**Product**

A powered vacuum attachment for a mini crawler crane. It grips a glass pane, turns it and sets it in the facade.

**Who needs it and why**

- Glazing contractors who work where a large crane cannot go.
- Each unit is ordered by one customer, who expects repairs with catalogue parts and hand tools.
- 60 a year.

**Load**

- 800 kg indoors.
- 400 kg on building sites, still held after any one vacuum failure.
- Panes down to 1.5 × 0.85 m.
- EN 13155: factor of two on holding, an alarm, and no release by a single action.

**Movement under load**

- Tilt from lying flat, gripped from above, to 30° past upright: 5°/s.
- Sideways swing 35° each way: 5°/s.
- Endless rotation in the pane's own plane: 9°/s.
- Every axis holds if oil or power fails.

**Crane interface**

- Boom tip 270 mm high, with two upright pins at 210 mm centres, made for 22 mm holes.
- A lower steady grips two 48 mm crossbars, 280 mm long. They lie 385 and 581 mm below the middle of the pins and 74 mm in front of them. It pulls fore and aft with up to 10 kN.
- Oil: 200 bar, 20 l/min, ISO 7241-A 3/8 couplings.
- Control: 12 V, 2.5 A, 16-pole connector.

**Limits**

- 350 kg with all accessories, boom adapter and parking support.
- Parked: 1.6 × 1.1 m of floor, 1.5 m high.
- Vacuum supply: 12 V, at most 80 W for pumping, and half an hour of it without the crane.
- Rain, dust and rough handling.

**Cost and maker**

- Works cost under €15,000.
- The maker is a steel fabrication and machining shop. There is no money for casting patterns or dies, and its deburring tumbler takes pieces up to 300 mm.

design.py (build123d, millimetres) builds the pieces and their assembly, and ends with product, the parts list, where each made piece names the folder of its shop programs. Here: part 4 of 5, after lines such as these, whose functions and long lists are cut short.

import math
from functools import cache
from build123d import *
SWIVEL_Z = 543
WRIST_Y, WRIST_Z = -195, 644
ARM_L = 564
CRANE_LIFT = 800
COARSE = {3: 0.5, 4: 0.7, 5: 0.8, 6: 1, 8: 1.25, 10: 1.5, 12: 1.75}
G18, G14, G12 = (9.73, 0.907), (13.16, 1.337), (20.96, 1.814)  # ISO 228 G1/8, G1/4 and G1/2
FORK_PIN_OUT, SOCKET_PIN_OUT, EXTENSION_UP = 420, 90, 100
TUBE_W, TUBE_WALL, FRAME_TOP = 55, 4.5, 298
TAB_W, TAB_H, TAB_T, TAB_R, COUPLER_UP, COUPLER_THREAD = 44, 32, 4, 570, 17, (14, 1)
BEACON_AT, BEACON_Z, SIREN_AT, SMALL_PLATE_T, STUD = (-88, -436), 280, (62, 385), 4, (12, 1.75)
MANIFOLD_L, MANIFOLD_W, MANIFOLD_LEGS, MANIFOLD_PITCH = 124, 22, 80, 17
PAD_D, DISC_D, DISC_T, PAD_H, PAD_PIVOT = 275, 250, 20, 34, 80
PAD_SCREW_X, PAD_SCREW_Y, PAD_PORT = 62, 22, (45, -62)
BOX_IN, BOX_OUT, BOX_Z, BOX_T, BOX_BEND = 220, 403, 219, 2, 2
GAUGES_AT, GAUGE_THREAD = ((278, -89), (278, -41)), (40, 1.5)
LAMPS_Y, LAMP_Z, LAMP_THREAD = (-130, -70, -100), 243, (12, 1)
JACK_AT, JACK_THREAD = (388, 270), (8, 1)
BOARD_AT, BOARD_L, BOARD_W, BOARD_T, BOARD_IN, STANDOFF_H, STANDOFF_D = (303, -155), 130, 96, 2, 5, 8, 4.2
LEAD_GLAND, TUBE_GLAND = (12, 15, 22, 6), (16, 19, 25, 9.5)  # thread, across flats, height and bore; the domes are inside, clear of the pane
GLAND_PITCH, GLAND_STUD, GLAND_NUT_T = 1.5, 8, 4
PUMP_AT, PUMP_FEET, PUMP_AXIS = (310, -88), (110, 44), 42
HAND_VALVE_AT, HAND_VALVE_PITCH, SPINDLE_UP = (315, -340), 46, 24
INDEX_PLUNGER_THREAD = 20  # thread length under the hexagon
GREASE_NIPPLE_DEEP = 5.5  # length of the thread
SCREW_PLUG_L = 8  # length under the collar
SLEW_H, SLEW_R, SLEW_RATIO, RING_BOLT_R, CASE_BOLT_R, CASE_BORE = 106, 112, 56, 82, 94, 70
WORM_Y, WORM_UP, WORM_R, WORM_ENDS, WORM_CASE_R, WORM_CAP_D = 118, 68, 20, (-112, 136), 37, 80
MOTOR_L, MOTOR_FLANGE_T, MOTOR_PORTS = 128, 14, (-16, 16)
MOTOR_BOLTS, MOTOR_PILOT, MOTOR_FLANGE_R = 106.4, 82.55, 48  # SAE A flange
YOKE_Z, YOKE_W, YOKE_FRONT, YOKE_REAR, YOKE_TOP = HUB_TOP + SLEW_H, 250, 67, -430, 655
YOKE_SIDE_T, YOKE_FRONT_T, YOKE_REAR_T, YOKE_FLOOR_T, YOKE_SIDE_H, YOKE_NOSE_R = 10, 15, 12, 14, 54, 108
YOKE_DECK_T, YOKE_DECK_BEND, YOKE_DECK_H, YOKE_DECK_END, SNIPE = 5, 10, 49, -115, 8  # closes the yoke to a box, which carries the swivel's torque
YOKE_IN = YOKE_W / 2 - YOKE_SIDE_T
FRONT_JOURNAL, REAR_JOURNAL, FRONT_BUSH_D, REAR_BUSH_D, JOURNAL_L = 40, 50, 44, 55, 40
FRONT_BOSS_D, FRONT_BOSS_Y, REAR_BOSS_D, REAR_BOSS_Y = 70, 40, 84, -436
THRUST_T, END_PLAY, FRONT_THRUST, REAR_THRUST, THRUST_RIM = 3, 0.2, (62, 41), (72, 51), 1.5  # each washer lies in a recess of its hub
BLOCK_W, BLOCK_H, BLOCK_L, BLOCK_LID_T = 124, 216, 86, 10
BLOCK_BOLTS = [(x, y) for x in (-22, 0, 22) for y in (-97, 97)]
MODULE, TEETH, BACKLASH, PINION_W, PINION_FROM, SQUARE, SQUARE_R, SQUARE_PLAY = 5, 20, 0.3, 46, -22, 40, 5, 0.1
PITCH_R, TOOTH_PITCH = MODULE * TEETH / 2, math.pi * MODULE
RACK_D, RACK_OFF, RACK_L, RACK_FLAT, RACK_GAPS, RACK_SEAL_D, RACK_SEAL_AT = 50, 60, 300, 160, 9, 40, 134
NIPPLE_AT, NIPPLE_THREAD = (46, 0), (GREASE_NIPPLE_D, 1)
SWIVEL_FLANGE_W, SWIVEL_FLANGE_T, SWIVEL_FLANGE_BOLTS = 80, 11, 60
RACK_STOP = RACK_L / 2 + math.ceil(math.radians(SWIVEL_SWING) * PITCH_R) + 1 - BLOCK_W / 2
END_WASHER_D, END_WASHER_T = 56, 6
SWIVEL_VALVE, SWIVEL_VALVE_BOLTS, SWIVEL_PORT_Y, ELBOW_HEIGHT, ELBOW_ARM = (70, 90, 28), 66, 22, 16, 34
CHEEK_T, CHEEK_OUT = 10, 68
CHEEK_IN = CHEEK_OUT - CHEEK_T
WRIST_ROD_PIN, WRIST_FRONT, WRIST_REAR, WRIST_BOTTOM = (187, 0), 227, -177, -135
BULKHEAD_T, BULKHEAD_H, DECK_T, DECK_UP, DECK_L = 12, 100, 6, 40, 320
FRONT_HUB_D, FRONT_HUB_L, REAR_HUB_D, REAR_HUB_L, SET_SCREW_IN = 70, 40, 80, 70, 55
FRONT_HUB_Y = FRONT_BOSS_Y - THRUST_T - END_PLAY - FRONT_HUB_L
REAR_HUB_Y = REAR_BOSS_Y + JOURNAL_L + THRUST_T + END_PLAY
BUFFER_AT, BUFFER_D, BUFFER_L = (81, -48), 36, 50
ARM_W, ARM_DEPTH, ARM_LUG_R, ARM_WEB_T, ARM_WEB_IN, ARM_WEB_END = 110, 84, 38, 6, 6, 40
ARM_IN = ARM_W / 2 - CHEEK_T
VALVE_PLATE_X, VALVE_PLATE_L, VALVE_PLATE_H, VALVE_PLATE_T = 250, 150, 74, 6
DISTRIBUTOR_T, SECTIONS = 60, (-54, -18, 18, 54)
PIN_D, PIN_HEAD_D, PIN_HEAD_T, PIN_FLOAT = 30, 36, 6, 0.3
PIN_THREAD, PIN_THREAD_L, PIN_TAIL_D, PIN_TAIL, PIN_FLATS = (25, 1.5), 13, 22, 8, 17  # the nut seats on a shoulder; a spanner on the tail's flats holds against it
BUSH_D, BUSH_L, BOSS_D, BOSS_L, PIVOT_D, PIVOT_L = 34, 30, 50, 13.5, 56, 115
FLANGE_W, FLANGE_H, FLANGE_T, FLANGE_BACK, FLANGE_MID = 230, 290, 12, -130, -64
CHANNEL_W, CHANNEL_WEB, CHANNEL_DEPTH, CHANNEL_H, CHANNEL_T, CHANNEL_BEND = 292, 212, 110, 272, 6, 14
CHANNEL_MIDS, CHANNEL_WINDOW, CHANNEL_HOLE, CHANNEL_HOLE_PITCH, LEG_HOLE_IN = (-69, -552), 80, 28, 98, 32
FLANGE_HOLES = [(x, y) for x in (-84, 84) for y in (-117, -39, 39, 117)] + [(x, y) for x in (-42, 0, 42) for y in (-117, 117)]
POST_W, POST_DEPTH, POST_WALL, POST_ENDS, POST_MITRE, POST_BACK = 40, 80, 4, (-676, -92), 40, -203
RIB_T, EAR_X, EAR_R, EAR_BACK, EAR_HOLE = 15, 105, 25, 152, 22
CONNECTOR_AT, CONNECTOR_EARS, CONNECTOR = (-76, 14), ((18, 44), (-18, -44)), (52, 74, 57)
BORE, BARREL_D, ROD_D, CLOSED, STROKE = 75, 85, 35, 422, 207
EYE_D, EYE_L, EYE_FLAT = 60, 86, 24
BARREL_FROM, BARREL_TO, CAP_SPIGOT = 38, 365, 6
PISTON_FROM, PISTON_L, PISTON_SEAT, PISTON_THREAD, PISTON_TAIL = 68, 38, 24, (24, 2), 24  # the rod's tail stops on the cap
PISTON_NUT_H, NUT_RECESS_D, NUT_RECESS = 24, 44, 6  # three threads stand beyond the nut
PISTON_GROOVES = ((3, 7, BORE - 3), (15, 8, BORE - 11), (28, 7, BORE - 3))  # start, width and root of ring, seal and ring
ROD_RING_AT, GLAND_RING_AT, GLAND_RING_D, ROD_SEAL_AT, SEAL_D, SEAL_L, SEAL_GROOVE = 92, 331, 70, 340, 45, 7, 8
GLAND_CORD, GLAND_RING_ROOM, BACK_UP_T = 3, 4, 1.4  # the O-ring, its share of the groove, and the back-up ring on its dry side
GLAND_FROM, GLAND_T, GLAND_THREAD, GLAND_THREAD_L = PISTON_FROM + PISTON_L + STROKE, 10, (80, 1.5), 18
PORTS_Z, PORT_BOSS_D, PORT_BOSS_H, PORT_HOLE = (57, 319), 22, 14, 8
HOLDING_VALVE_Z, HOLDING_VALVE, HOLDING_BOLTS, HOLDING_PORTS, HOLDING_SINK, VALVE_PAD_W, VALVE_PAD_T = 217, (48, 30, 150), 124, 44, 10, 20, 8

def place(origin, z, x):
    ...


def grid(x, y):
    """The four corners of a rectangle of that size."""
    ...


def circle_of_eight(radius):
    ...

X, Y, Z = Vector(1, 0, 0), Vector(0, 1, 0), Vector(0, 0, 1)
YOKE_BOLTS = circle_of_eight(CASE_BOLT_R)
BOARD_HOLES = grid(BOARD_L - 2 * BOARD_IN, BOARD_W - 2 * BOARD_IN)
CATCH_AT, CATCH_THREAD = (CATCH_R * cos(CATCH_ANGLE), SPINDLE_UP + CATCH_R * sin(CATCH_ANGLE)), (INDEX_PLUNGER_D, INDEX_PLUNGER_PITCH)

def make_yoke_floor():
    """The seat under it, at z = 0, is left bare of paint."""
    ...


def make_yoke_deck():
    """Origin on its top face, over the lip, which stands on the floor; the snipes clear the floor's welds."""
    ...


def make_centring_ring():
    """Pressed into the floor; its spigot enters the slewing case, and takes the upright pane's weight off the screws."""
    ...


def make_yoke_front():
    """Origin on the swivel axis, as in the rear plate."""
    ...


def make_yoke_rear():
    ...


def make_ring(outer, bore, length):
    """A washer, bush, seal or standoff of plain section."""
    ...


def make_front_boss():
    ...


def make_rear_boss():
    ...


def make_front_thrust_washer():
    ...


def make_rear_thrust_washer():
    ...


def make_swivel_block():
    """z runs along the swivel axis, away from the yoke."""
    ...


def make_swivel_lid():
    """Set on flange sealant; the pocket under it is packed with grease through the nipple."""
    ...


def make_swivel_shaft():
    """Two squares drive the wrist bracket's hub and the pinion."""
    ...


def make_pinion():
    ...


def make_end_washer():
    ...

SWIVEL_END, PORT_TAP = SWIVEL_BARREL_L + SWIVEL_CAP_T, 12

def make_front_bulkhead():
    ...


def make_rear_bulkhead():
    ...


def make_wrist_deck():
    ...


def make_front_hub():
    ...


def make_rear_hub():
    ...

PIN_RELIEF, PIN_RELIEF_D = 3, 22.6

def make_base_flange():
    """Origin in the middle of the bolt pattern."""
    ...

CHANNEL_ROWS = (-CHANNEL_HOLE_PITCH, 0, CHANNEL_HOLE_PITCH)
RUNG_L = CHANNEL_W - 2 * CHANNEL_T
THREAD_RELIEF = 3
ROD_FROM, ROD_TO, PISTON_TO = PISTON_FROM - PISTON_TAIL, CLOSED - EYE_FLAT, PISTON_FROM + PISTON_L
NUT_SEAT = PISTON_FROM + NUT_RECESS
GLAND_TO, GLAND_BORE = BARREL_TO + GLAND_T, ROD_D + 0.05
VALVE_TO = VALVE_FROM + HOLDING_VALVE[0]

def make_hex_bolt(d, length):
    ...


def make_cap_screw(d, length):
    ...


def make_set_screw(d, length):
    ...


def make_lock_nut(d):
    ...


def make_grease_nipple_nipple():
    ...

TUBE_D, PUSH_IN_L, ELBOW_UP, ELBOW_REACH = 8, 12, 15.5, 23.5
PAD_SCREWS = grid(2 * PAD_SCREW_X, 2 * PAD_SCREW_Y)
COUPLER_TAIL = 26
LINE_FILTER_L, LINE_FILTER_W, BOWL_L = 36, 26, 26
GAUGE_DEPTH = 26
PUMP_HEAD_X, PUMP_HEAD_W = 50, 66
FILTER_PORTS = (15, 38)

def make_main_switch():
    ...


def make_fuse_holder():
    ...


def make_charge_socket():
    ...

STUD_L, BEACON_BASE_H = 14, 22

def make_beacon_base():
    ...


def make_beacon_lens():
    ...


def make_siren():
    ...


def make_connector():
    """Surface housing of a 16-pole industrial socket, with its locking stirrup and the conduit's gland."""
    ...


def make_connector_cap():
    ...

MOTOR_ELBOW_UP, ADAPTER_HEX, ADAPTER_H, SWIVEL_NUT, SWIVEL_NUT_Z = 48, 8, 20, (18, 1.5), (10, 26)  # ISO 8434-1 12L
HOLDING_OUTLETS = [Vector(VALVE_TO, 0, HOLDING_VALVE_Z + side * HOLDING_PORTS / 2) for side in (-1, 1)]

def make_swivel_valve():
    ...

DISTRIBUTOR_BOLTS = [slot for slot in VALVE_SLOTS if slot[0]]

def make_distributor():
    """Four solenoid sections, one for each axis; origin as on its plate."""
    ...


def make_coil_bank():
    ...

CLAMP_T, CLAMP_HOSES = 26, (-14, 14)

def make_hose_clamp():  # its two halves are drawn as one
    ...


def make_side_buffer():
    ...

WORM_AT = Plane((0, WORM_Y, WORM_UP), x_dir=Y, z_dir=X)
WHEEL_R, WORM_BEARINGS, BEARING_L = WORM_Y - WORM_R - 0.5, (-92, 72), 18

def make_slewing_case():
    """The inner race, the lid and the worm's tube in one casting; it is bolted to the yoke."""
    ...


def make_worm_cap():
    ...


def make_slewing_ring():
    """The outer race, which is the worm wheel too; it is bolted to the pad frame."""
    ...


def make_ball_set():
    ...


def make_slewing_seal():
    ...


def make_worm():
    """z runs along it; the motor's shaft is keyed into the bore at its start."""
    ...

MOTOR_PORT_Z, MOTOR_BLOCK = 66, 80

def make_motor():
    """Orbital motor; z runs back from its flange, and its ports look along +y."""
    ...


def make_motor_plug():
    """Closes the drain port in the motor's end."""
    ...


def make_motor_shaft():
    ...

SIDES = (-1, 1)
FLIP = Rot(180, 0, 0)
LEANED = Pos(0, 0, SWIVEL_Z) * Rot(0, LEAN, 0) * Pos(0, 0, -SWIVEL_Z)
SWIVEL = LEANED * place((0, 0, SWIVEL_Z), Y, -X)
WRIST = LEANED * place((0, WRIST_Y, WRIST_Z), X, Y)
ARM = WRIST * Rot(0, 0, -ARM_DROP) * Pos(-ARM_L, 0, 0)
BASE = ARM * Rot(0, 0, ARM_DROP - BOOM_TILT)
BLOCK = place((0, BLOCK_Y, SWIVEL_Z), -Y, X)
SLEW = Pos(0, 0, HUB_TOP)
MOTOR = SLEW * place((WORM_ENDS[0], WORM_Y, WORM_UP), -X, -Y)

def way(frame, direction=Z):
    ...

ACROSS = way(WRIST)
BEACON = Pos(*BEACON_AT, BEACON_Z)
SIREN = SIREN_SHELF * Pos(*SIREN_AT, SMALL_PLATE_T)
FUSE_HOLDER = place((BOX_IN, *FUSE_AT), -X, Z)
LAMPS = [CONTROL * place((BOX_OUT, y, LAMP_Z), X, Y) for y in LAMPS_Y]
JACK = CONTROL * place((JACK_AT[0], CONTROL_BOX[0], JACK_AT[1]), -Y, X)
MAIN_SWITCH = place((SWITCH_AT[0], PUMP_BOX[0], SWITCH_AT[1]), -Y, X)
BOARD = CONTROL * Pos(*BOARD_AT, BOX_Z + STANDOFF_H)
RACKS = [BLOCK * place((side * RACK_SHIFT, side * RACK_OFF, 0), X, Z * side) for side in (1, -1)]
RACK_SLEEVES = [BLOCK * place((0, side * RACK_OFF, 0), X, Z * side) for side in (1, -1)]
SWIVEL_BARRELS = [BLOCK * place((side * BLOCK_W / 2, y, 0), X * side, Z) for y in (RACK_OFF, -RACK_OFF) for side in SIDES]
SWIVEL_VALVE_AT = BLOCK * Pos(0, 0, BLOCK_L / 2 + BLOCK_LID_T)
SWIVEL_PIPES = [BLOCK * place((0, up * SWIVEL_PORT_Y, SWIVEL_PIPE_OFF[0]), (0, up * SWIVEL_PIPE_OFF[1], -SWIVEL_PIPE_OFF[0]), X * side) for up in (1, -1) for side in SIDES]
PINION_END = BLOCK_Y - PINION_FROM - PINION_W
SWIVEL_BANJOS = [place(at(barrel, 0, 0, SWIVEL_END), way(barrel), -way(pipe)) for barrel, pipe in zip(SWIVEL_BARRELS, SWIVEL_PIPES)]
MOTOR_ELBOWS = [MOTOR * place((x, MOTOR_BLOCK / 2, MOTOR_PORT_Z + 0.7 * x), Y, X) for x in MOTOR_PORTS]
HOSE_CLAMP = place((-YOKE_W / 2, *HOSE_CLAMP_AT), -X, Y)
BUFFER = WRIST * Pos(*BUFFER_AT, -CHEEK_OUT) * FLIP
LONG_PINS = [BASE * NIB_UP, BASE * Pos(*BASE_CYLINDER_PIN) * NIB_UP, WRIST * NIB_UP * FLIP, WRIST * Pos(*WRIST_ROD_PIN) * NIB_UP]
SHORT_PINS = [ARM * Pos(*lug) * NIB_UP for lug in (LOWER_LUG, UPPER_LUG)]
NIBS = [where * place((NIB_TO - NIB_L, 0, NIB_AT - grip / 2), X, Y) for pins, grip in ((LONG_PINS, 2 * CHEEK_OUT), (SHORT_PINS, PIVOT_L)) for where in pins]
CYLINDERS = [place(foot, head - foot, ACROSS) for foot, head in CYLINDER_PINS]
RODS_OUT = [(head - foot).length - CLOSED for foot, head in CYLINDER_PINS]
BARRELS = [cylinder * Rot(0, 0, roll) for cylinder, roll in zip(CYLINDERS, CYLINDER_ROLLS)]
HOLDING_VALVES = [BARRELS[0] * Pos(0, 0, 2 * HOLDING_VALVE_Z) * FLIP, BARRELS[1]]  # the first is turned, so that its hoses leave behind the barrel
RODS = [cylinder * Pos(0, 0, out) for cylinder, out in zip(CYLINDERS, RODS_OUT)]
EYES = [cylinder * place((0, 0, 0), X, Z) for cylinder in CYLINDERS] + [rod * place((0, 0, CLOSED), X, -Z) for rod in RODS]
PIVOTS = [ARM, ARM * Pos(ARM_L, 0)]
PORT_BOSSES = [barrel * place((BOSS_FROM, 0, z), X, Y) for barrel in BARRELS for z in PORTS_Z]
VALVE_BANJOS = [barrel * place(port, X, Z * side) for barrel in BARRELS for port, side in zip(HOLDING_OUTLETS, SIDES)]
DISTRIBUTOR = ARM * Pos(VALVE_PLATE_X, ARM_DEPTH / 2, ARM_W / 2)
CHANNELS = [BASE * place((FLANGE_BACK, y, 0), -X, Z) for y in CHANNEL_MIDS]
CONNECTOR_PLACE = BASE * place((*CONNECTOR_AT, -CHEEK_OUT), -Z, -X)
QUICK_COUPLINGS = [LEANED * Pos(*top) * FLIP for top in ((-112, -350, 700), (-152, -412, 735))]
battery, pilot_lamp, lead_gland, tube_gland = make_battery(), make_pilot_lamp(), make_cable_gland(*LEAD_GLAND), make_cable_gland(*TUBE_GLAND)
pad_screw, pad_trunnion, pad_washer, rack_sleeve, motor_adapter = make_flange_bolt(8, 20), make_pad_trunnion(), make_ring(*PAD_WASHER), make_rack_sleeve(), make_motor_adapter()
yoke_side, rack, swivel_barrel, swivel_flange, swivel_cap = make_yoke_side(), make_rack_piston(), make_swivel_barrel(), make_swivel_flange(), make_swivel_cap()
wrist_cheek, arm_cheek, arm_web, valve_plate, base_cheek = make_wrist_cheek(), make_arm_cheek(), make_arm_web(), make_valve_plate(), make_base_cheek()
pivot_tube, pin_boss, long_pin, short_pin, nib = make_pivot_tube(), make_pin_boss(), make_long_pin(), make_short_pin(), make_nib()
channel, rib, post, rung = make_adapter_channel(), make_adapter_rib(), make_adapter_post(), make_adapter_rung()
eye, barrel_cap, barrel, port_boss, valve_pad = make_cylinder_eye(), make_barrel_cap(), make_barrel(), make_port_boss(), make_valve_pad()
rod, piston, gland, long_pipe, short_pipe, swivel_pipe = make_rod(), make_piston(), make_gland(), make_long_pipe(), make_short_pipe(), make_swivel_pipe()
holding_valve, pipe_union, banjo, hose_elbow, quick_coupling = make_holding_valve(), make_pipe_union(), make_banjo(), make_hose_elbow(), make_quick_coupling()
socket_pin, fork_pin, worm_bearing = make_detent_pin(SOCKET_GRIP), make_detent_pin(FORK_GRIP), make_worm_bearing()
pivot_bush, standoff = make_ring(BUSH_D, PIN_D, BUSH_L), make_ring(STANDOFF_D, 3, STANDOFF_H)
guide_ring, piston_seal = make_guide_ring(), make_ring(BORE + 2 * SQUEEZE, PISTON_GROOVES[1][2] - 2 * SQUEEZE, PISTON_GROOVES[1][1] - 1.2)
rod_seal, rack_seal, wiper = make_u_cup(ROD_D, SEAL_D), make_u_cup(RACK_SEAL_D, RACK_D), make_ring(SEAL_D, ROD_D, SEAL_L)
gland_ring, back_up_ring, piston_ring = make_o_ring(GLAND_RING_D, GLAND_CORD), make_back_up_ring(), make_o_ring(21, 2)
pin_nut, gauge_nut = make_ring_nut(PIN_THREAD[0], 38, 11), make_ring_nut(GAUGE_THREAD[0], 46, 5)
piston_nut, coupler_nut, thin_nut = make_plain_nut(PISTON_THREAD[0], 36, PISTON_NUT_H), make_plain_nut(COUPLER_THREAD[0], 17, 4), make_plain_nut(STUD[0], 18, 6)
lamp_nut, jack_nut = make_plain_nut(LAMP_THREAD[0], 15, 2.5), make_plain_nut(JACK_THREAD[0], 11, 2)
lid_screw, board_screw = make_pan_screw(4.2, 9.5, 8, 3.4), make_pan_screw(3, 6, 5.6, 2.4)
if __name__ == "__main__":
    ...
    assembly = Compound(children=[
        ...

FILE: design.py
        *[BOARD * Pos(x, y, -STANDOFF_H) * standoff for x, y in BOARD_HOLES],  # Standoff
        *[BOARD * Pos(x, y, BOARD_T) * board_screw for x, y in BOARD_HOLES],  # Board screw
        MAIN_SWITCH * make_main_switch(),  # Main switch-1
        LAMPS[0] * pilot_lamp,  # Ready lamp-1
        LAMPS[1] * pilot_lamp,  # Warning lamp-1
        LAMPS[2] * pilot_lamp,  # Battery lamp-1
        FUSE_HOLDER * make_fuse_holder(),  # Fuse holder-1
        *[where * Pos(0, 0, -BOX_T) * FLIP * lamp_nut for where in [*LAMPS, FUSE_HOLDER]],  # Panel nut
        JACK * make_charge_socket(),  # Charge socket-1
        JACK * Pos(0, 0, -BOX_T) * FLIP * jack_nut,  # Socket nut-1
        BEACON * make_beacon_base(),  # Beacon base-1
        BEACON * make_beacon_lens(),  # Beacon lens-1
        SIREN * make_siren(),  # Siren-1
        *[where * Pos(0, 0, -SMALL_PLATE_T) * FLIP * thin_nut for where in (BEACON, SIREN)],  # Thin nut

        SLEW * make_slewing_ring(),  # Slewing ring-1
        SLEW * make_ball_set(),  # Slewing balls-1
        SLEW * make_slewing_case(),  # Slewing case-1
        SLEW * make_slewing_seal(),  # Slewing seal-1
        SLEW * make_worm_cap(),  # Worm cap-1
        SLEW * WORM_AT.location * make_worm(),  # Worm-1
        *[SLEW * WORM_AT.location * Pos(0, 0, z) * worm_bearing for z in WORM_BEARINGS],  # Worm bearing
        MOTOR * make_motor(),  # Rotation motor-1
        MOTOR * make_motor_plug(),  # Motor plug-1
        MOTOR * make_motor_shaft(),  # Motor shaft-1
        *[MOTOR * Pos(side * MOTOR_BOLTS / 2, 0, MOTOR_FLANGE_T) * make_cap_screw(12, 30) for side in SIDES],  # Motor screw
        *[where * motor_adapter for where in MOTOR_ELBOWS],  # Motor adapter
        *[where * hose_elbow for where in MOTOR_ELBOWS],  # Hose elbow
        *[Pos(x, y, FRAME_TOP) * FLIP * make_hex_bolt(12, 30) for x, y in circle_of_eight(RING_BOLT_R)],  # Ring bolt
        *[Pos(x, y, YOKE_Z + YOKE_FLOOR_T) * make_cap_screw(12, 30) for x, y in YOKE_BOLTS],  # Yoke screw

        Pos(0, 0, YOKE_Z) * make_yoke_floor(),  # Yoke floor-1
        Pos(0, YOKE_DECK_END, YOKE_Z + YOKE_DECK_H) * make_yoke_deck(),  # Yoke deck-1
        Pos(0, 0, YOKE_Z) * make_centring_ring(),  # Centring ring-1
        *[place((x, 0, 0), X, Y) * yoke_side for x in (-YOKE_W / 2, YOKE_IN)],  # Yoke side
        place((0, YOKE_FRONT, SWIVEL_Z), -Y, X) * make_yoke_front(),  # Yoke front-1
        place((0, YOKE_REAR + YOKE_REAR_T, SWIVEL_Z), -Y, X) * make_yoke_rear(),  # Yoke rear-1
        place((0, FRONT_BOSS_Y + JOURNAL_L, SWIVEL_Z), -Y, X) * make_front_boss(),  # Front boss-1
        place((0, REAR_BOSS_Y, SWIVEL_Z), Y, X) * make_rear_boss(),  # Rear boss-1
        place((0, FRONT_BOSS_Y, SWIVEL_Z), Y, X) * make_ring(FRONT_BUSH_D, FRONT_JOURNAL, JOURNAL_L),  # Front bush-1
        place((0, REAR_BOSS_Y, SWIVEL_Z), Y, X) * make_ring(REAR_BUSH_D, REAR_JOURNAL, JOURNAL_L),  # Rear bush-1
        SWIVEL * Pos(0, 0, FRONT_HUB_Y + FRONT_HUB_L) * make_front_thrust_washer(),  # Front thrust washer-1
        SWIVEL * Pos(0, 0, REAR_HUB_Y - THRUST_T) * make_rear_thrust_washer(),  # Rear thrust washer-1
        HOSE_CLAMP * make_hose_clamp(),  # Hose clamp-1
        HOSE_CLAMP * Pos(0, 0, CLAMP_T) * make_cap_screw(6, 35),  # Clamp screw-1

        BLOCK * make_swivel_block(),  # Swivel block-1
        BLOCK * Pos(0, 0, BLOCK_L / 2) * make_swivel_lid(),  # Swivel lid-1
        *[SWIVEL_VALVE_AT * Pos(x, y) * make_cap_screw(12, 110) for x, y in BLOCK_BOLTS],  # Block screw

        SWIVEL_VALVE_AT * Pos(*NIPPLE_AT) * make_grease_nipple_nipple(),  # Grease nipple-1
        *[where * rack_sleeve for where in RACK_SLEEVES],  # Rack sleeve
        *[where * rack for where in RACKS],  # Rack piston
        *[where * turn * Pos(0, 0, RACK_SEAL_AT) * rack_seal for where in RACKS for turn in (Location(), FLIP)],  # Rack seal
        *[where * swivel_barrel for where in SWIVEL_BARRELS],  # Swivel barrel
        *[where * swivel_flange for where in SWIVEL_BARRELS],  # Swivel flange
        *[where * swivel_cap for where in SWIVEL_BARRELS],  # Swivel cap
        *[where * Pos(x, y, SWIVEL_FLANGE_T) * make_cap_screw(10, 25) for where in SWIVEL_BARRELS for x, y in grid(SWIVEL_FLANGE_BOLTS, SWIVEL_FLANGE_BOLTS)],  # Flange screw
        *[where * banjo for where in SWIVEL_BANJOS + VALVE_BANJOS],  # Pipe elbow
        *[where * swivel_pipe for where in SWIVEL_PIPES],  # Swivel pipe
        SWIVEL_VALVE_AT * make_swivel_valve(),  # Swivel valve-1
        *[SWIVEL_VALVE_AT * Pos(0, side * SWIVEL_VALVE_BOLTS / 2, SWIVEL_VALVE[2] - 8) * make_cap_screw(8, 30) for side in SIDES],  # Swivel valve screw
        SWIVEL * make_swivel_shaft(),  # Swivel shaft-1
        SWIVEL * Pos(0, 0, PINION_END) * make_pinion(),  # Pinion-1
        SWIVEL * Pos(0, 0, PINION_END) * FLIP * make_end_washer(),  # End washer-1
        SWIVEL * Pos(0, 0, PINION_END - END_WASHER_T) * FLIP * make_hex_bolt(12, 25),  # Pinion bolt-1

        *[WRIST * Pos(0, 0, z) * wrist_cheek for z in (-CHEEK_OUT, CHEEK_IN)],  # Wrist cheek
        LEANED * place((0, WRIST_Y + WRIST_FRONT - 6, SWIVEL_Z), -Y, X) * make_front_bulkhead(),  # Front bulkhead-1
        LEANED * place((0, WRIST_Y + WRIST_REAR + 6 + BULKHEAD_T, SWIVEL_Z), -Y, X) * make_rear_bulkhead(),  # Rear bulkhead-1
        LEANED * Pos(0, WRIST_Y + WRIST_FRONT - 6 - BULKHEAD_T - DECK_L / 2, SWIVEL_Z + DECK_UP) * make_wrist_deck(),  # Wrist deck-1
        SWIVEL * Pos(0, 0, FRONT_HUB_Y) * make_front_hub(),  # Front hub-1
        SWIVEL * place((0, 0, REAR_HUB_Y + REAR_HUB_L), -Z, -X) * make_rear_hub(),  # Rear hub-1
        SWIVEL * place((0, (SQUARE - SQUARE_PLAY) / 2 + 20, REAR_HUB_Y + SET_SCREW_IN), Y, X) * make_set_screw(10, 20),  # Set screw-1
        BUFFER * make_side_buffer(),  # Side buffer-1
        BUFFER * Pos(0, 0, BUFFER_L - 9) * make_cap_screw(8, 50),  # Buffer screw-1

        *[ARM * Pos(0, 0, z) * arm_cheek for z in (-ARM_W / 2, ARM_IN)],  # Arm cheek
        *[ARM * place((ARM_L / 2, side * (ARM_DEPTH / 2 - ARM_WEB_IN - ARM_WEB_T), 0), Y * side, X) * arm_web for side in SIDES],  # Arm web
        *[ARM * Pos(VALVE_PLATE_X, ARM_DEPTH / 2, z) * valve_plate for z in (-ARM_W / 2, ARM_W / 2 - VALVE_PLATE_T)],  # Valve plate
        *[where * pivot_tube for where in PIVOTS],  # Pivot tube
        *[where * Pos(0, 0, z) * pin_boss for where in SHORT_PINS for z in (-PIVOT_L / 2, PIVOT_L / 2 - BOSS_L)],  # Pin boss
        *[where * Pos(0, 0, z) * pin_boss for where in LONG_PINS[1::2] for z in (-CHEEK_IN, CHEEK_IN - BOSS_L)],  # Pin boss
        *[where * Pos(0, 0, z) * pivot_bush for where in PIVOTS for z in (-PIVOT_L / 2, PIVOT_L / 2 - BUSH_L)],  # Pivot bush
        *[where * Pos(0, 0, z) * pivot_bush for where in EYES for z in (-EYE_L / 2, EYE_L / 2 - BUSH_L)],  # Pivot bush
        *[where * Pos(0, 0, -CHEEK_OUT) * long_pin for where in LONG_PINS],  # Long pin
        *[where * Pos(0, 0, -PIVOT_L / 2) * short_pin for where in SHORT_PINS],  # Short pin
        *[where * nib for where in NIBS],  # Pin dowel
        *[where * Pos(0, 0, CHEEK_OUT + PIN_FLOAT) * pin_nut for where in LONG_PINS],  # Pin nut
        *[where * Pos(0, 0, PIVOT_L / 2 + PIN_FLOAT) * pin_nut for where in SHORT_PINS],  # Pin nut
        DISTRIBUTOR * make_distributor(),  # Distributor-1
        DISTRIBUTOR * make_coil_bank(),  # Solenoid coils-1
        *[DISTRIBUTOR * Pos(x, y, DISTRIBUTOR_T) * make_cap_screw(8, 80) for x, y in DISTRIBUTOR_BOLTS],  # Distributor screw
        *[DISTRIBUTOR * Pos(x, y, -VALVE_PLATE_T) * FLIP * make_lock_nut(8) for x, y in DISTRIBUTOR_BOLTS],  # Distributor nut

        *[where * eye for where in EYES],  # Cylinder eye
        *[where * barrel_cap for where in BARRELS],  # Barrel cap
        *[where * barrel for where in BARRELS],  # Barrel
        *[where * port_boss for where in PORT_BOSSES],  # Port boss
        *[where * place((BARREL_D / 2, 0, HOLDING_VALVE_Z), X, Z) * valve_pad for where in BARRELS],  # Valve pad
        *[where * gland for where in BARRELS],  # Gland
        *[where * Pos(0, 0, GLAND_RING_AT + GLAND_RING_ROOM / 2) * gland_ring for where in BARRELS],  # Gland O-ring
        *[where * Pos(0, 0, GLAND_RING_AT + GLAND_RING_ROOM) * back_up_ring for where in BARRELS],  # Back-up ring
        *[where * Pos(0, 0, ROD_SEAL_AT + SEAL_GROOVE) * FLIP * rod_seal for where in BARRELS],  # Rod seal
        *[where * Pos(0, 0, GLAND_TO - SEAL_L) * wiper for where in BARRELS],  # Wiper
        *[where * rod for where in RODS],  # Rod
        *[where * piston for where in RODS],  # Piston
        *[where * Pos(0, 0, ROD_RING_AT + 1.5) * piston_ring for where in RODS],  # Piston O-ring
        *[where * Pos(0, 0, PISTON_FROM + PISTON_GROOVES[1][0] + 0.6) * piston_seal for where in RODS],  # Piston seal
        *[where * Pos(0, 0, PISTON_FROM + start + 0.1) * guide_ring for where in RODS for start, _, _ in PISTON_GROOVES[::2]],  # Guide ring
        *[where * Pos(0, 0, NUT_SEAT) * FLIP * piston_nut for where in RODS],  # Piston nut
        *[where * holding_valve for where in HOLDING_VALVES],  # Holding valve
        *[where * place((VALVE_TO - HOLDING_SINK, 0, HOLDING_VALVE_Z + side * HOLDING_BOLTS / 2), X, Y) * make_cap_screw(6, 45) for where in BARRELS for side in SIDES],  # Valve screw
        *[where * Pos(0, 0, PORT_BOSS_H) * pipe_union for where in PORT_BOSSES],  # Pipe union
        *[where * long_pipe for where in BARRELS],  # Long pipe
        *[where * short_pipe for where in BARRELS],  # Short pipe

        *[BASE * Pos(0, 0, z) * base_cheek for z in (-CHEEK_OUT, CHEEK_IN)],  # Base cheek
        BASE * place((FLANGE_BACK, CHANNEL_MIDS[0], 0), X, -Z) * make_base_flange(),  # Base flange-1
        *[where * channel for where in CHANNELS],  # Adapter channel
        *[BASE * place((FLANGE_BACK, CHANNEL_MIDS[0] + y, 0), Y, -Z) * rib for y in (CHANNEL_H / 2, -CHANNEL_H / 2 - RIB_T)],  # Adapter rib
        *[BASE * place((POST_BACK, POST_ENDS[0], side * (CHANNEL_W + POST_W) / 2), Y, Z * side) * post for side in SIDES],  # Adapter post
        *[CHANNELS[1] * place((-RUNG_L / 2, y, CHANNEL_DEPTH - LEG_HOLE_IN), X, Y) * rung for y in CHANNEL_ROWS[::2]],  # Adapter rung
        *[CHANNELS[0] * Pos(x, y, CHANNEL_T) * make_hex_bolt(12, 20) for x, y in FLANGE_HOLES],  # Adapter bolt
        CONNECTOR_PLACE * make_connector(),  # Connector-1
        CONNECTOR_PLACE * make_connector_cap(),  # Connector cap-1
        *[CONNECTOR_PLACE * Pos(x, y, 5) * make_cap_screw(5, 12) for x, y in CONNECTOR_EARS],  # Connector screw
        *[where * quick_coupling for where in QUICK_COUPLINGS],  # Quick coupling
    ])

    def of(*lists):
        """Copies by name: "Gable 1-2, Saddle 2, Rod" is Gable-1, Gable-2, Saddle-2 and Rod-1."""
        names = []
        for item in ", ".join(lists).split(", "):
            name, _, last_word = item.rpartition(" ")
            if not last_word[0].isdigit():
                name, last_word = item, "1"
            first, _, last = last_word.partition("-")
            names += [f"{name}-{k}" for k in range(int(first), int(last or first) + 1)]
        return names

    def made(material, finish, names, **more):
        return {name: {"folder": name.lower().replace(" ", "_"), "material": material, "finish": finish, **more} for name in names.split(", ")}

    def bought(what, material, finish, grams, *threads, **more):
        return {"bought": what, "material": material, "finish": finish, "grams": grams, "threads": list(threads), **more}

    def standard(name):
        return {"bought": name, "finish": ZINC}

    def thread(size, start, direction, length, male=False):
        d, pitch = size if isinstance(size, tuple) else (size, COARSE[size])
        return {"male": male, "d": d, "pitch": pitch, "from": list(Vector(start)), "to": list(Vector(start) + direction * length)}

    def stud(size, length):
        return thread(size, (0, 0, 0), -Z, length, male=True)

    def nut_thread(size, height):
        return thread(size, (0, 0, 0), Z, height)

    S235, S355, ALLOY = "mild steel S235", "structural steel S355", "alloy steel 42CrMo4"
    ORANGE, BLACK, ZINC = "#f4560e paint", "#1d1e22 paint", "zinc steel"
    PAD, SLEWING = "vacuum suction plate 275 mm with NBR lip, G1/4, 90 kg at -0.6 bar", "enclosed worm gearbox on a ball slewing ring (slewing drive), 7 inch, 56:1, self-locking"
    ORBITAL, VALVE = "orbital hydraulic motor 50 cm3, SAE A flange, 25 mm keyed shaft, G1/2 ports, 100 N m at 140 bar", "twin three-way ball valve with one lockable lever and a position contact, 12 V 2 A, 8 mm push-in"
    GAUGE, FLASHER = "panel vacuum gauge 40, -1 to 0 bar, 8 mm push-in", "LED flashing beacon 12 V 3 W, red"
    PLUNGER, TRAP, FOAM = "index plunger M12x1.5, pin 6, travel 6, no rest position", "vacuum line filter G1/8, 40 um, with clear water bowl and drain cock", "self-adhesive closed-cell NBR foam strip 10 x 3, cut to length"
    SELECTOR, SOCKET = "hydraulic solenoid selector bank, four sections with flow restrictors and port reliefs, 12 V 30 W coils, 250 bar", "industrial multipole inlet socket for the crane's 12 V supply, 16 poles 16 A, surface housing with cap"

    pieces = {
        **made(S235, "#9aa39f galvanised steel", "Long rail, End rail, Gable, Foot, Fork plate, Saddle, Socket, Box rest"),
        **made(S355, "#9aa39f galvanised steel", "Extension arm"),
        **made(S355, ORANGE, "Hub plate, Hub rim, Hub band, Hub tie, Stub tube, Diagonal tube, Brace, Pad trunnion, Yoke floor, Yoke deck, Yoke side, Yoke front, Yoke rear, Front boss, Rear boss, Swivel lid, Wrist cheek, Front bulkhead, Rear bulkhead, "
                             "Wrist deck, Front hub, Rear hub, Arm cheek, Arm web, Valve plate, Pivot tube, Pin boss, Base cheek, Base flange"),
        **made(S235, ORANGE, "Coupler tab, Beacon plate, Siren plate, Tank tube, Tank end, Tank wall, Control box, Pump box, Valve tray, Catch lug"),
        "Tank boss": {"folder": "port_boss", "material": S355, "finish": ORANGE},
        **made(S355, "blackened steel", "Centring ring"),
        **made("steel C45", ORANGE, "Swivel block"),
        **made(S355, BLACK, "Adapter rib, Adapter post, Adapter rung, Adapter channel, Swivel barrel, Swivel flange, Swivel cap, Cylinder eye, Barrel cap, Port boss, Valve pad"),
        **made(S355, BLACK, "Barrel", threads=[thread(GLAND_THREAD, (0, 0, BARREL_TO), -Z, GLAND_THREAD_L)]),
        **made("ductile iron", "blackened steel", "Gland", threads=[thread(GLAND_THREAD, (0, 0, BARREL_TO - GLAND_THREAD_L), Z, GLAND_THREAD_L - THREAD_RELIEF, male=True)]),
        **made(S355, "chrome", "Rod", threads=[thread(PISTON_THREAD, (0, 0, ROD_FROM), Z, NUT_SEAT + 1 - ROD_FROM, male=True)]),
        **made("steel C45", "steel", "Piston"),
        **made(ALLOY, "steel", "Swivel shaft, Pinion, Rack piston"),
        # The racks' and pins' bar is bought quenched and tempered, 750 MPa yield.
        **made(ALLOY, ZINC, "Long pin", threads=[thread(PIN_THREAD, (0, 0, 2 * CHEEK_OUT + PIN_FLOAT + PIN_RELIEF), Z, PIN_THREAD_L - PIN_RELIEF, male=True)]),
        **made(ALLOY, ZINC, "Short pin", threads=[thread(PIN_THREAD, (0, 0, PIVOT_L + PIN_FLOAT + PIN_RELIEF), Z, PIN_THREAD_L - PIN_RELIEF, male=True)]),
        **made(S355, ZINC, "Pad bracket"),
        **made(S235, ZINC, "Battery strap, End washer, Long pipe, Short pipe, Swivel pipe"),
        **made("galvanised steel DX51D", ZINC, "Control lid, Pump lid"),
        **made("phosphor bronze", "bronze", "Front thrust washer, Rear thrust washer, Rack sleeve"),
        **made("FR4", "green", "Relay board"),

        "Pad disc": bought(PAD, "aluminium", "aluminium", 1900, thread(G14, (*PAD_PORT, 0), -Z, DISC_T), *[thread(8, (x, y, 0), -Z, 15) for x, y in PAD_SCREWS]),
        "Pad lip": bought(PAD, "rubber NBR", "black rubber", 280),
        "Pad cover": bought("protective cover for a 275 mm suction plate, with elastic hem", "fabric", "#1b1c20 fabric", 70),
        "Pad buffer": bought("rubber buffer block 50 x 70", "rubber NR", "black rubber", 200),
        "Pad elbow": bought("push-in elbow G1/4, 8 mm tube", "brass", "nickel", 22, stud(G14, 7)),
        "Tank tee": bought("push-in tee G1/4, 8 mm tube", "brass", "nickel", 28, stud(G14, 7)),
        "Manifold inlet": bought("push-in fitting G1/8, 8 mm tube", "brass", "nickel", 12, stud(G18, 6)),
        "Coupler": bought("self-closing bulkhead vacuum coupler, 8 mm tube", "brass", "nickel", 55, stud(COUPLER_THREAD, COUPLER_TAIL - PUSH_IN_L)),
        "Coupler nut": bought("lock nut M14 x 1", "brass", "nickel", 4, nut_thread(COUPLER_THREAD, 4)),
        "Tube plug": bought("vacuum coupler plug, 8 mm tube", "brass", "nickel", 22),
        "Manifold": bought("vacuum manifold, seven 8 mm push-in ports, G1/8 ends", "aluminium", "aluminium", 190, *[thread(G18, (side * MANIFOLD_L / 2, 0, 0), -X * side, 10) for side in SIDES]),
        "Vacuum switch": bought("vacuum switch G1/8, normally open, closed beyond -0.7 bar, 12 V 2 A", "brass", "black plastic", 90, stud(G18, 8)),
        "Pump switch": bought("vacuum switch G1/4, normally closed, opens at -0.79 bar, closes at -0.74 bar, 12 V 2 A", "brass", "black plastic", 95, stud(G14, 8)),
        "Line filter": bought(TRAP, "aluminium", "aluminium", 45, stud(G18, 8), thread(G18, (0, 0, LINE_FILTER_L), -Z, 8)),
        "Filter bowl": bought(TRAP, "PC", "clear", 8),
        "Drain plug": bought("screw plug DIN908 G1/8, steel, hexagon socket 5", S235, ZINC, 7.1, thread(G18, -Z * 1.5 * G18[1], -Z, SCREW_PLUG_L - 1.5 * G18[1], male=True)),  # set with thread sealant
        "Gauge case": bought(GAUGE, "stainless steel 304", "stainless steel", 70, stud(GAUGE_THREAD, GAUGE_DEPTH)),
        "Gauge dial": bought(GAUGE, "aluminium", "white paint", 3),
        "Gauge nut": bought("slotted ring nut M40 x 1.5", "brass", "nickel", 14, nut_thread(GAUGE_THREAD, 5)),
        "Hand valve": bought(VALVE, "brass", "nickel", 650, *[thread(6, (0, side * HAND_VALVE_PITCH / 2, 0), Z, 10) for side in SIDES]),
        "Valve lever": bought(VALVE, "steel", ZINC, 120),
        "Valve contact": bought(VALVE, "PA6", "black plastic", 25),
        "Catch body": bought(PLUNGER, "zinc steel", ZINC, 16, thread(CATCH_THREAD, -Z, -Z, INDEX_PLUNGER_THREAD - 1, male=True)),
        "Catch pin": bought(PLUNGER, "steel pin, blackened, with a pa6 knob", "black", 16),
        "Lever grip": bought(VALVE, "PVC", "black plastic", 35),
        "Vacuum pump": bought("diaphragm vacuum pump 12 V 80 W, 32 l/min, -0.85 bar", "aluminium", "dark grey paint", 1900, thread(G14, (PUMP_HEAD_X, PUMP_HEAD_W / 2, PUMP_AXIS), -Y, 12),
                              *[thread(6, (x, y, 0), Z, 9) for x, y in grid(*PUMP_FEET)]),
        "Filter": bought("vacuum filter with water trap, G1/4, two G1/8 inlets", "aluminium", "aluminium", 110, stud(G14, 9), *[thread(G18, (0, 18, z), -Y, 9) for z in FILTER_PORTS]),
        "Check valve": bought("non-return valve G1/8, 8 mm push-in", "brass", "nickel", 25, stud(G18, 6)),
        "Battery": bought("sealed lead battery 12 V 4.5 Ah", "ABS", "dark grey plastic", 1500),
        "Main switch": bought("round rocker switch, hole 20, on-off, 16 A 12 V DC", "PA6", "black plastic", 6),
        "Ready lamp": bought("green LED indicator M12 x 1, 12 V 0.2 W, with leads", "brass", "nickel", 13, stud(LAMP_THREAD, 22)),
        "Warning lamp": bought("red LED indicator M12 x 1, 12 V 0.2 W, with leads", "brass", "nickel", 13, stud(LAMP_THREAD, 22)),
        "Battery lamp": bought("low-battery LED indicator M12 x 1, 12 V 0.2 W, flashes under 11.5 V, with leads", "brass", "nickel", 14, stud(LAMP_THREAD, 22)),
        "Fuse holder": bought("sealed panel fuse holder M12 x 1 with 15 A fuse", "PA6", "black plastic", 9, stud(LAMP_THREAD, 10)),
        "Panel nut": bought("lock nut M12 x 1", "brass", "nickel", 2, nut_thread(LAMP_THREAD, 2.5)),
        "Charge socket": {"bought": "JACK 5.5x2.1", "finish": "nickel"},
        "Socket nut": bought("lock nut M8 x 1", "brass", "nickel", 1, nut_thread(JACK_THREAD, 2)),
        "Beacon base": bought(FLASHER, "ABS", "white plastic", 60, stud(STUD, STUD_L)),
        "Beacon lens": bought(FLASHER, "PC", "#b0122e plastic", 30),
        "Siren": bought("piezo siren 12 V 1 W, 100 dB", "ABS", "white plastic", 35, stud(STUD, STUD_L)),
        "Control gasket": bought(FOAM, "foam NBR", "black rubber", 4),
        "Pump gasket": bought(FOAM, "foam NBR", "black rubber", 5),
        "Cable gland": {"bought": "GLAND M12", "finish": "black plastic"},
        "Tube gland": {"bought": "GLAND M16", "finish": "black plastic"},
        "Cable gland nut": bought("gland lock nut M12 x 1.5", "PA6", "black plastic", 0.5, nut_thread((LEAD_GLAND[0], GLAND_PITCH), GLAND_NUT_T)),
        "Tube gland nut": bought("gland lock nut M16 x 1.5", "PA6", "black plastic", 0.6, nut_thread((TUBE_GLAND[0], GLAND_PITCH), GLAND_NUT_T)),

        "Slewing ring": bought(SLEWING, "steel", BLACK, 9000, *[thread(12, (x, y, 0), Z, 26) for x, y in circle_of_eight(RING_BOLT_R)]),
        "Slewing case": bought(SLEWING, "ductile iron", BLACK, 9500, *[thread(12, (x, y, SLEW_H), -Z, 16) for x, y in circle_of_eight(CASE_BOLT_R)],
                               *[thread(12, (WORM_ENDS[0], WORM_Y + side * MOTOR_BOLTS / 2, WORM_UP), X, 20) for side in SIDES]),
        "Slewing balls": bought(SLEWING, "bearing steel", "steel", 330),
        "Slewing seal": bought(SLEWING, "rubber NBR", "black rubber", 30),
        "Worm": bought(SLEWING, "hardened steel", "steel", 1650),
        "Worm bearing": bought(SLEWING, "bearing steel", "steel", 220),
        "Worm cap": bought(SLEWING, "steel", "dark grey paint", 330),
        "Rotation motor": bought(ORBITAL, "cast iron", BLACK, 4400, thread(G14, Z * (MOTOR_L - 4), -Z, PORT_TAP), *[thread(G12, (x, MOTOR_BLOCK / 2, MOTOR_PORT_Z + 0.7 * x), -Y, PORT_TAP) for x in MOTOR_PORTS]),
        "Motor plug": bought(ORBITAL, "steel", ZINC, 40, thread(G14, Z * (MOTOR_L - 4), -Z, PORT_TAP - 2, male=True)),
        "Motor shaft": bought(ORBITAL, "hardened steel", "steel", 510),
        "Distributor": bought(SELECTOR, "steel", ZINC, 3900),
        "Solenoid coils": bought(SELECTOR, "copper", "black plastic", 1000),
        "Holding valve": bought("twin counterbalance valve G1/4, 350 bar", "steel", ZINC, 1500, *[thread(G14, port, -X, PORT_TAP) for port in HOLDING_OUTLETS]),
        "Swivel valve": bought("twin counterbalance valve, six ports G1/4, 350 bar", "steel", ZINC, 1400),
        "Pipe union": bought("cutting-ring stud union G1/4, 10 mm pipe", "steel", ZINC, 45, stud(G14, PORT_TAP - 2)),
        "Pipe elbow": bought("cutting-ring banjo elbow G1/4, 10 mm pipe", "steel", ZINC, 110, stud(G14, PORT_TAP - 2)),
        "Motor adapter": bought("stud adapter G1/2 to 24 degree cone 12L, M18 x 1.5", "steel", ZINC, 70, stud(G12, PORT_TAP - 2), thread(SWIVEL_NUT, Z * ADAPTER_HEX, Z, ADAPTER_H - ADAPTER_HEX, male=True)),
        "Hose elbow": bought("swept hose elbow 12L with swivel nut M18 x 1.5 and crimped ferrule, DN6", "steel", ZINC, 110, thread(SWIVEL_NUT, Z * SWIVEL_NUT_Z[0], Z, ADAPTER_H - SWIVEL_NUT_Z[0])),
        "Grease nipple": bought("grease nipple M8x1, DIN 71412 A, straight", "zinc steel", ZINC, 4.4, stud(NIPPLE_THREAD, GREASE_NIPPLE_DEEP)),
        "Quick coupling": bought("hydraulic quick coupling plug ISO 7241-A 3/8 with crimped ferrule", "steel", ZINC, 260),
        "Hose clamp": bought("twin hose clamp for 13 mm hoses", "aluminium", "aluminium", 60),
        "Side buffer": bought("rubber buffer 36 x 50 with steel sleeve", "rubber NR", "black rubber", 70),
        "Connector": bought(SOCKET, "aluminium", "light grey paint", 330),
        "Connector cap": bought(SOCKET, "PA6", "#dfe2e6 plastic", 50),

        "Pivot bush": bought("wrapped composite bush 30 x 34 x 30", "steel strip with bronze and PTFE lining", "bronze", 45),
        "Front bush": bought("wrapped composite bush 40 x 44 x 40", "steel strip with bronze and PTFE lining", "bronze", 80),
        "Rear bush": bought("wrapped composite bush 50 x 55 x 40", "steel strip with bronze and PTFE lining", "bronze", 125),
        "Rod seal": bought("hydraulic U-ring 35 x 45 x 7, NBR, 250 bar", "rubber NBR", "black rubber", 4),
        "Rack seal": bought("hydraulic U-ring 40 x 50 x 7, NBR, 250 bar", "rubber NBR", "black rubber", 5),
        "Wiper": bought("rod wiper 35 x 45 x 7, press-in", "rubber NBR", "black rubber", 8),
        "Piston seal": bought("double-acting piston seal 75 x 64 x 8", "rubber NBR", "black rubber", 12),
        "Guide ring": bought("bronze-filled PTFE guide strip 6.8 x 1.5, cut to length", "PTFE", "brown plastic", 6, flexible=True),
        "Gland O-ring": {"bought": "ORING 70x3", "material": "rubber NBR"},
        "Back-up ring": bought("PTFE back-up ring 70 x 75 x 1.4, scarf-cut, for a 3 mm O-ring", "PTFE", "white plastic", 1.7, flexible=True),
        "Piston O-ring": {"bought": "ORING 21x2", "material": "rubber NBR"},
        "Piston nut": bought("all-metal prevailing-torque nut M24 x 2, class 10, ISO 10513", "steel", "steel", 120, nut_thread(PISTON_THREAD, PISTON_NUT_H)),
        "Pin nut": bought("self-locking slotted ring nut M25 x 1.5", "steel", ZINC, 48, nut_thread(PIN_THREAD, 11)),
        "Pin dowel": {"bought": "ISO2338 6x10", "finish": "steel"},
        "Pad screw": bought("hex flange bolt M8 x 20, class 8.8, zinc plated, DIN 6921", "steel", ZINC, 17, stud(8, 20)),
        "Pad washer": bought("large or penny washer ISO7093 M6, 18 x 1.6, zinc steel", "steel", ZINC, 2.8),
        "Socket pin": bought("detent pin 12 x 60, stainless", "stainless steel 304", "stainless steel", 74),
        "Fork pin": bought("detent pin 12 x 80, stainless", "stainless steel 304", "stainless steel", 92),
        # Screws in tapped holes, the glands and the thin nuts are set with medium thread locker.
        **{name: standard(size) for name, size in {
            "Lid screw": "TAPPING 4.2x9.5", "Trunnion bolt": "ISO4017 M6x12", "Pad bolt": "ISO4017 M12x80", "Pad nut": "ISO7040 M12",
            "Manifold screw": "ISO4762 M6x90", "Foot screw": "ISO4017 M6x10", "Box screw": "ISO4017 M6x16", "Box nut": "ISO7040 M6", "Standoff": "STANDOFF M3x8", "Board screw": "ISO7045 M3x6",
            "Thin nut": "ISO4035 M12", "Motor screw": "ISO4762 M12x30", "Ring bolt": "ISO4017 M12x30", "Yoke screw": "ISO4762 M12x30", "Clamp screw": "ISO4762 M6x35", "Block screw": "ISO4762 M12x110",
            "Flange screw": "ISO4762 M10x25", "Swivel valve screw": "ISO4762 M8x30", "Pinion bolt": "ISO4017 M12x25", "Set screw": "ISO4026 M10x20", "Buffer screw": "ISO4762 M8x50",
            "Distributor screw": "ISO4762 M8x80", "Distributor nut": "ISO7040 M8", "Valve screw": "ISO4762 M6x45", "Adapter bolt": "ISO4017 M12x20", "Connector screw": "ISO4762 M5x12"}.items()},
    }

    def numbers(vector):
        return [round(value, 6) for value in Vector(vector)]

    def joined(how, *pairs):
        """Each pair is "copies / copies": one to all the others, or one to one."""
        joins = []
        for pair in pairs:
            first, second = (of(side) for side in pair.split(" / "))
            joins += [[a, b, how] for a, b in zip(first * len(second) if len(first) == 1 else first, second)]
        return joins

    def pad_set(first, last):
        # The covers are pulled off for work
        return f"Pad disc {first}-{last}, Pad lip {first}-{last}, Pad cover {first}-{last}, Pad elbow {first}-{last}, Pad bracket {2 * first - 1}-{2 * last}, Pad screw {4 * first - 3}-{4 * last}"

    def two(k):
        return f"{2 * k - 1}-{2 * k}"

    def barrel_set(k):
        return (f"Cylinder eye {k}, Pivot bush {two(k + 2)}, Barrel cap {k}, Barrel {k}, Port boss {two(k)}, Valve pad {k}, Gland {k}, Gland O-ring {k}, Back-up ring {k}, Rod seal {k}, Wiper {k}, "
                f"Holding valve {k}, Valve screw {two(k)}, Pipe union {two(k)}, Pipe elbow {two(k + 2)}, Long pipe {k}, Short pipe {k}")

    def rod_set(k):
        return f"Cylinder eye {k + 2}, Pivot bush {two(k + 4)}, Rod {k}, Piston {k}, Piston O-ring {k}, Piston seal {k}, Guide ring {two(k)}, Piston nut {k}"

    bodies = {
        "stand": of("Long rail 1-2, End rail 1-2, Gable 1-2, Foot 1-4, Fork plate 1-4, Saddle 1-2, Socket 1-6, Box rest 1-2"),
        "base": of("Base cheek 1-2, Base flange, Pin boss 5-6, Long pin 1-2, Pin dowel 1-2, Pin nut 1-2, Adapter channel 1-2, Adapter rib 1-2, Adapter post 1-2, Adapter rung 1-2, Adapter bolt 1-14",
                   "Connector, Connector cap, Connector screw 1-2"),
        "arm": of("Arm cheek 1-2, Arm web 1-2, Valve plate 1-2, Pivot tube 1-2, Pin boss 1-4, Pivot bush 1-4, Short pin 1-2, Pin dowel 5-6, Pin nut 5-6",
                  "Distributor, Solenoid coils, Distributor screw 1-4, Distributor nut 1-4"),
        "wrist": of("Wrist cheek 1-2, Front bulkhead, Rear bulkhead, Wrist deck, Front hub, Rear hub, Pin boss 7-8, Long pin 3-4, Pin dowel 3-4, Pin nut 3-4, Side buffer, Buffer screw",
                    "Swivel shaft, Set screw, Pinion, End washer, Pinion bolt, Front thrust washer, Rear thrust washer"),
        "yoke": of("Yoke floor, Yoke deck, Centring ring, Yoke side 1-2, Yoke front, Yoke rear, Front boss, Rear boss, Front bush, Rear bush, Hose clamp, Clamp screw, Yoke screw 1-8",
                   "Swivel block, Rack sleeve 1-2, Swivel lid, Grease nipple, Block screw 1-6, Swivel barrel 1-4, Swivel flange 1-4, Swivel cap 1-4, Flange screw 1-16, Pipe elbow 1-4, Swivel pipe 1-4, Swivel valve, Swivel valve screw 1-2",
                   "Slewing case, Slewing balls, Slewing seal, Worm cap, Worm bearing 1-2, Rotation motor, Motor plug, Motor screw 1-2, Motor adapter 1-2, Hose elbow 1-2"),
        "frame": of("Hub plate, Hub rim, Hub band 1-2, Hub tie 1-2, Stub tube 1-2, Diagonal tube 1-4, Brace 1-4, Coupler tab 1-6, Beacon plate, Siren plate, Tank wall, Tank tube 1-2, Tank end 1-2, Tank boss 1-2",
                    "Slewing ring, Ring bolt 1-8, Control box, Pump box, Control lid, Pump lid, Control gasket, Pump gasket, Lid screw 1-14, Tube gland 1-4, Tube gland nut 1-4, Cable gland 1-13, Cable gland nut 1-13",
                    "Pad buffer 1-6, Pad trunnion 1-12, Pad washer 1-12, Trunnion bolt 1-12", pad_set(1, 6), "Drain plug 1-2, Pump switch 1-2, Line filter 1-2, Filter bowl 1-2, Valve contact, Catch lug, Catch body",
                    "Coupler 1-6, Coupler nut 1-6, Tank tee 1-2, Manifold 1-2, Manifold screw 1-4, Manifold inlet 1-2, Vacuum switch 1-2, Gauge case 1-2, Gauge dial 1-2, Gauge nut 1-2",
                    "Valve tray, Hand valve, Vacuum pump, Filter, Check valve 1-2, Battery 1-2, Battery strap, Foot screw 1-6, Box screw 1-4, Box nut 1-4, Relay board, Standoff 1-4, Board screw 1-4",
                    "Main switch, Ready lamp, Warning lamp, Battery lamp, Fuse holder, Panel nut 1-4, Charge socket, Socket nut, Beacon base, Beacon lens, Siren, Thin nut 1-2"),
        "worm": of("Worm, Motor shaft"),
        "valve lever": of("Valve lever, Lever grip"), "catch pin": of("Catch pin"),
        "upper rack": of("Rack piston 1, Rack seal 1-2"), "lower rack": of("Rack piston 2, Rack seal 3-4"),
        "arm barrel": of(barrel_set(1)), "arm rod": of(rod_set(1)), "wrist barrel": of(barrel_set(2)), "wrist rod": of(rod_set(2)),
        **{f"extension {k}": of(f"Extension arm {k}, Pad bolt {k}, Pad nut {k}, Tube plug {k}") for k in (1, 2, 3, 4)},
        **{f"extension pad {k}": of(pad_set(k + 6, k + 6)) for k in (1, 2, 3, 4)},
        **{f"coupling {k}": of(f"Quick coupling {k}") for k in (1, 2)},
        **{f"socket pin {k}": of(f"Socket pin {k}") for k in (1, 2, 3, 4)},
        **{f"fork pin {k}": of(f"Fork pin {k}") for k in (1, 2)},
    }

    joins = [
        *joined("weld", "Long rail 1 / End rail 1-2, Foot 3-4, Socket 3-4, Socket 6, Box rest 1", "Long rail 2 / End rail 1-2, Foot 1-2, Socket 1-2, Socket 5, Box rest 2",
                "End rail 1 / Fork plate 1-2", "End rail 2 / Fork plate 3-4", "Gable 1 / End rail 1, Foot 2, Foot 4, Fork plate 1-2", "Gable 2 / End rail 2, Foot 1, Foot 3, Fork plate 3-4", "Saddle 1 / Fork plate 1-2", "Saddle 2 / Fork plate 3-4"),
        *joined("weld", "Hub plate / Hub rim, Hub band 1-2, Stub tube 1-2, Diagonal tube 1-4", "Stub tube 1 / Brace 1-2, Coupler tab 1, Tank wall", "Stub tube 2 / Brace 3-4, Coupler tab 2, Beacon plate",
                "Hub tie 1 / Diagonal tube 1, Diagonal tube 3", "Hub tie 2 / Diagonal tube 2, Diagonal tube 4", "Diagonal tube 1-4 / Brace 1-4", "Diagonal tube 1-4 / Coupler tab 3-6", "Diagonal tube 3 / Siren plate", "Tank wall / Tank tube 1-2", "Tank tube 1-2 / Tank end 1-2",
                "Tank tube 1-2 / Tank boss 1-2", *[f"{tube} / Pad trunnion {two(k)}" for k, tube in enumerate(("Stub tube 1", "Stub tube 2", *[f"Diagonal tube {k}" for k in (1, 2, 3, 4)]), 1)],
                "Control box / Hub band 2, Diagonal tube 1", "Pump box / Hub band 1, Diagonal tube 4", "Valve tray / Catch lug"),
        *joined("weld", "Yoke floor / Yoke side 1-2, Yoke front, Yoke rear", "Yoke front / Yoke side 1-2, Front boss", "Yoke rear / Yoke side 1-2, Rear boss",
                "Yoke deck / Yoke floor, Yoke side 1-2, Yoke rear", "Swivel barrel 1-4 / Swivel flange 1-4", "Swivel barrel 1-4 / Swivel cap 1-4"),
        *joined("weld", "Front bulkhead / Wrist cheek 1-2, Front hub", "Rear bulkhead / Wrist cheek 1-2, Rear hub", "Wrist deck / Wrist cheek 1-2, Front bulkhead", "Wrist cheek 1-2 / Pin boss 7-8"),
        *joined("weld", "Arm cheek 1 / Arm web 1-2, Pivot tube 1-2, Valve plate 1, Pin boss 1, Pin boss 3", "Arm cheek 2 / Arm web 1-2, Pivot tube 1-2, Valve plate 2, Pin boss 2, Pin boss 4"),
        *joined("weld", "Base flange / Base cheek 1-2", "Base cheek 1-2 / Pin boss 5-6", "Adapter channel 1 / Adapter rib 1-2, Adapter post 1-2", "Adapter channel 2 / Adapter rung 1-2, Adapter post 1-2"),
        *joined("weld", "Barrel cap 1-2, Rod 1-2 / Cylinder eye 1-4", "Barrel 1 / Barrel cap 1, Port boss 1-2, Valve pad 1", "Barrel 2 / Barrel cap 2, Port boss 3-4, Valve pad 2"),
        *joined("press", "Front boss, Rear boss / Front bush, Rear bush", "Pivot tube 1 / Pivot bush 1-2", "Pivot tube 2 / Pivot bush 3-4",
                *[f"Cylinder eye {k} / Pivot bush {two(k + 2)}" for k in (1, 2, 3, 4)], "Gland 1-2 / Wiper 1-2", "Control box / Standoff 1-4", "Yoke floor / Centring ring", "Long pin 1-4, Short pin 1-2 / Pin dowel 1-6"),
        *joined("crimp", *[f"{fittings} / Long pipe 1, Short pipe 1, Long pipe 2, Short pipe 2" for fittings in ("Pipe union 1-4", "Pipe elbow 5-8")],
                "Swivel valve / Swivel pipe 1-4", "Pipe elbow 1-4 / Swivel pipe 1-4"),  # cutting rings that the unions' nuts swage on
        *joined("press", "Gland 1-2 / Rod seal 1-2"),  # folded into its closed groove, where its outer lip is squeezed

        *joined("glue", "Pad disc 1-6 / Pad buffer 1-6", "Control lid, Pump lid / Control gasket, Pump gasket"),
        *joined("glue", "Swivel block / Rack sleeve 1-2"),  # retaining compound; the barrels' pilots shut the sleeves in
        *joined("snap", "Pump box / Main switch"),
    ]

    def joint(name, kind, on, moves, where, axis, **more):
        return {"name": name, "type": kind, "on": on, "moves": moves, "at": numbers(where), "axis": numbers(axis), **more}

    def cylinder_joints(name, on, k):
        return [joint(f"{name} barrel", "hinge", on, f"{name} barrel", CYLINDERS[k].position, ACROSS),
                joint(f"{name} stroke", "slide", f"{name} barrel", f"{name} rod", CYLINDERS[k].position, way(CYLINDERS[k]), range=[-RODS_OUT[k], STROKE - RODS_OUT[k]])]

    RACK_RATE, RACK_TRAVEL = math.radians(PITCH_R), RACK_STOP + BLOCK_W / 2 - RACK_L / 2
    PAD_DIP = 20  # an extension's pad swings over the arm's end until its rim meets the arm
    # The two pads beside the swivel clear its barrels only with their arms drawn up out of the sockets.
    UNPINNED = {**{f"fork pin {k}": FORK_PIN_OUT for k in (1, 2)}, **{f"socket pin {k}": SOCKET_PIN_OUT for k in (1, 3)}}
    DRAWN_UP, SWUNG_OUT = {f"extension {k}": EXTENSION_UP for k in (1, 3)}, {f"pad swing {k}": 180 for k in (1, 2, 3, 4)}
    UNLOCKED = {**UNPINNED, **SWUNG_OUT}
    HOISTED = {**UNLOCKED, "crane lift": CRANE_LIFT}
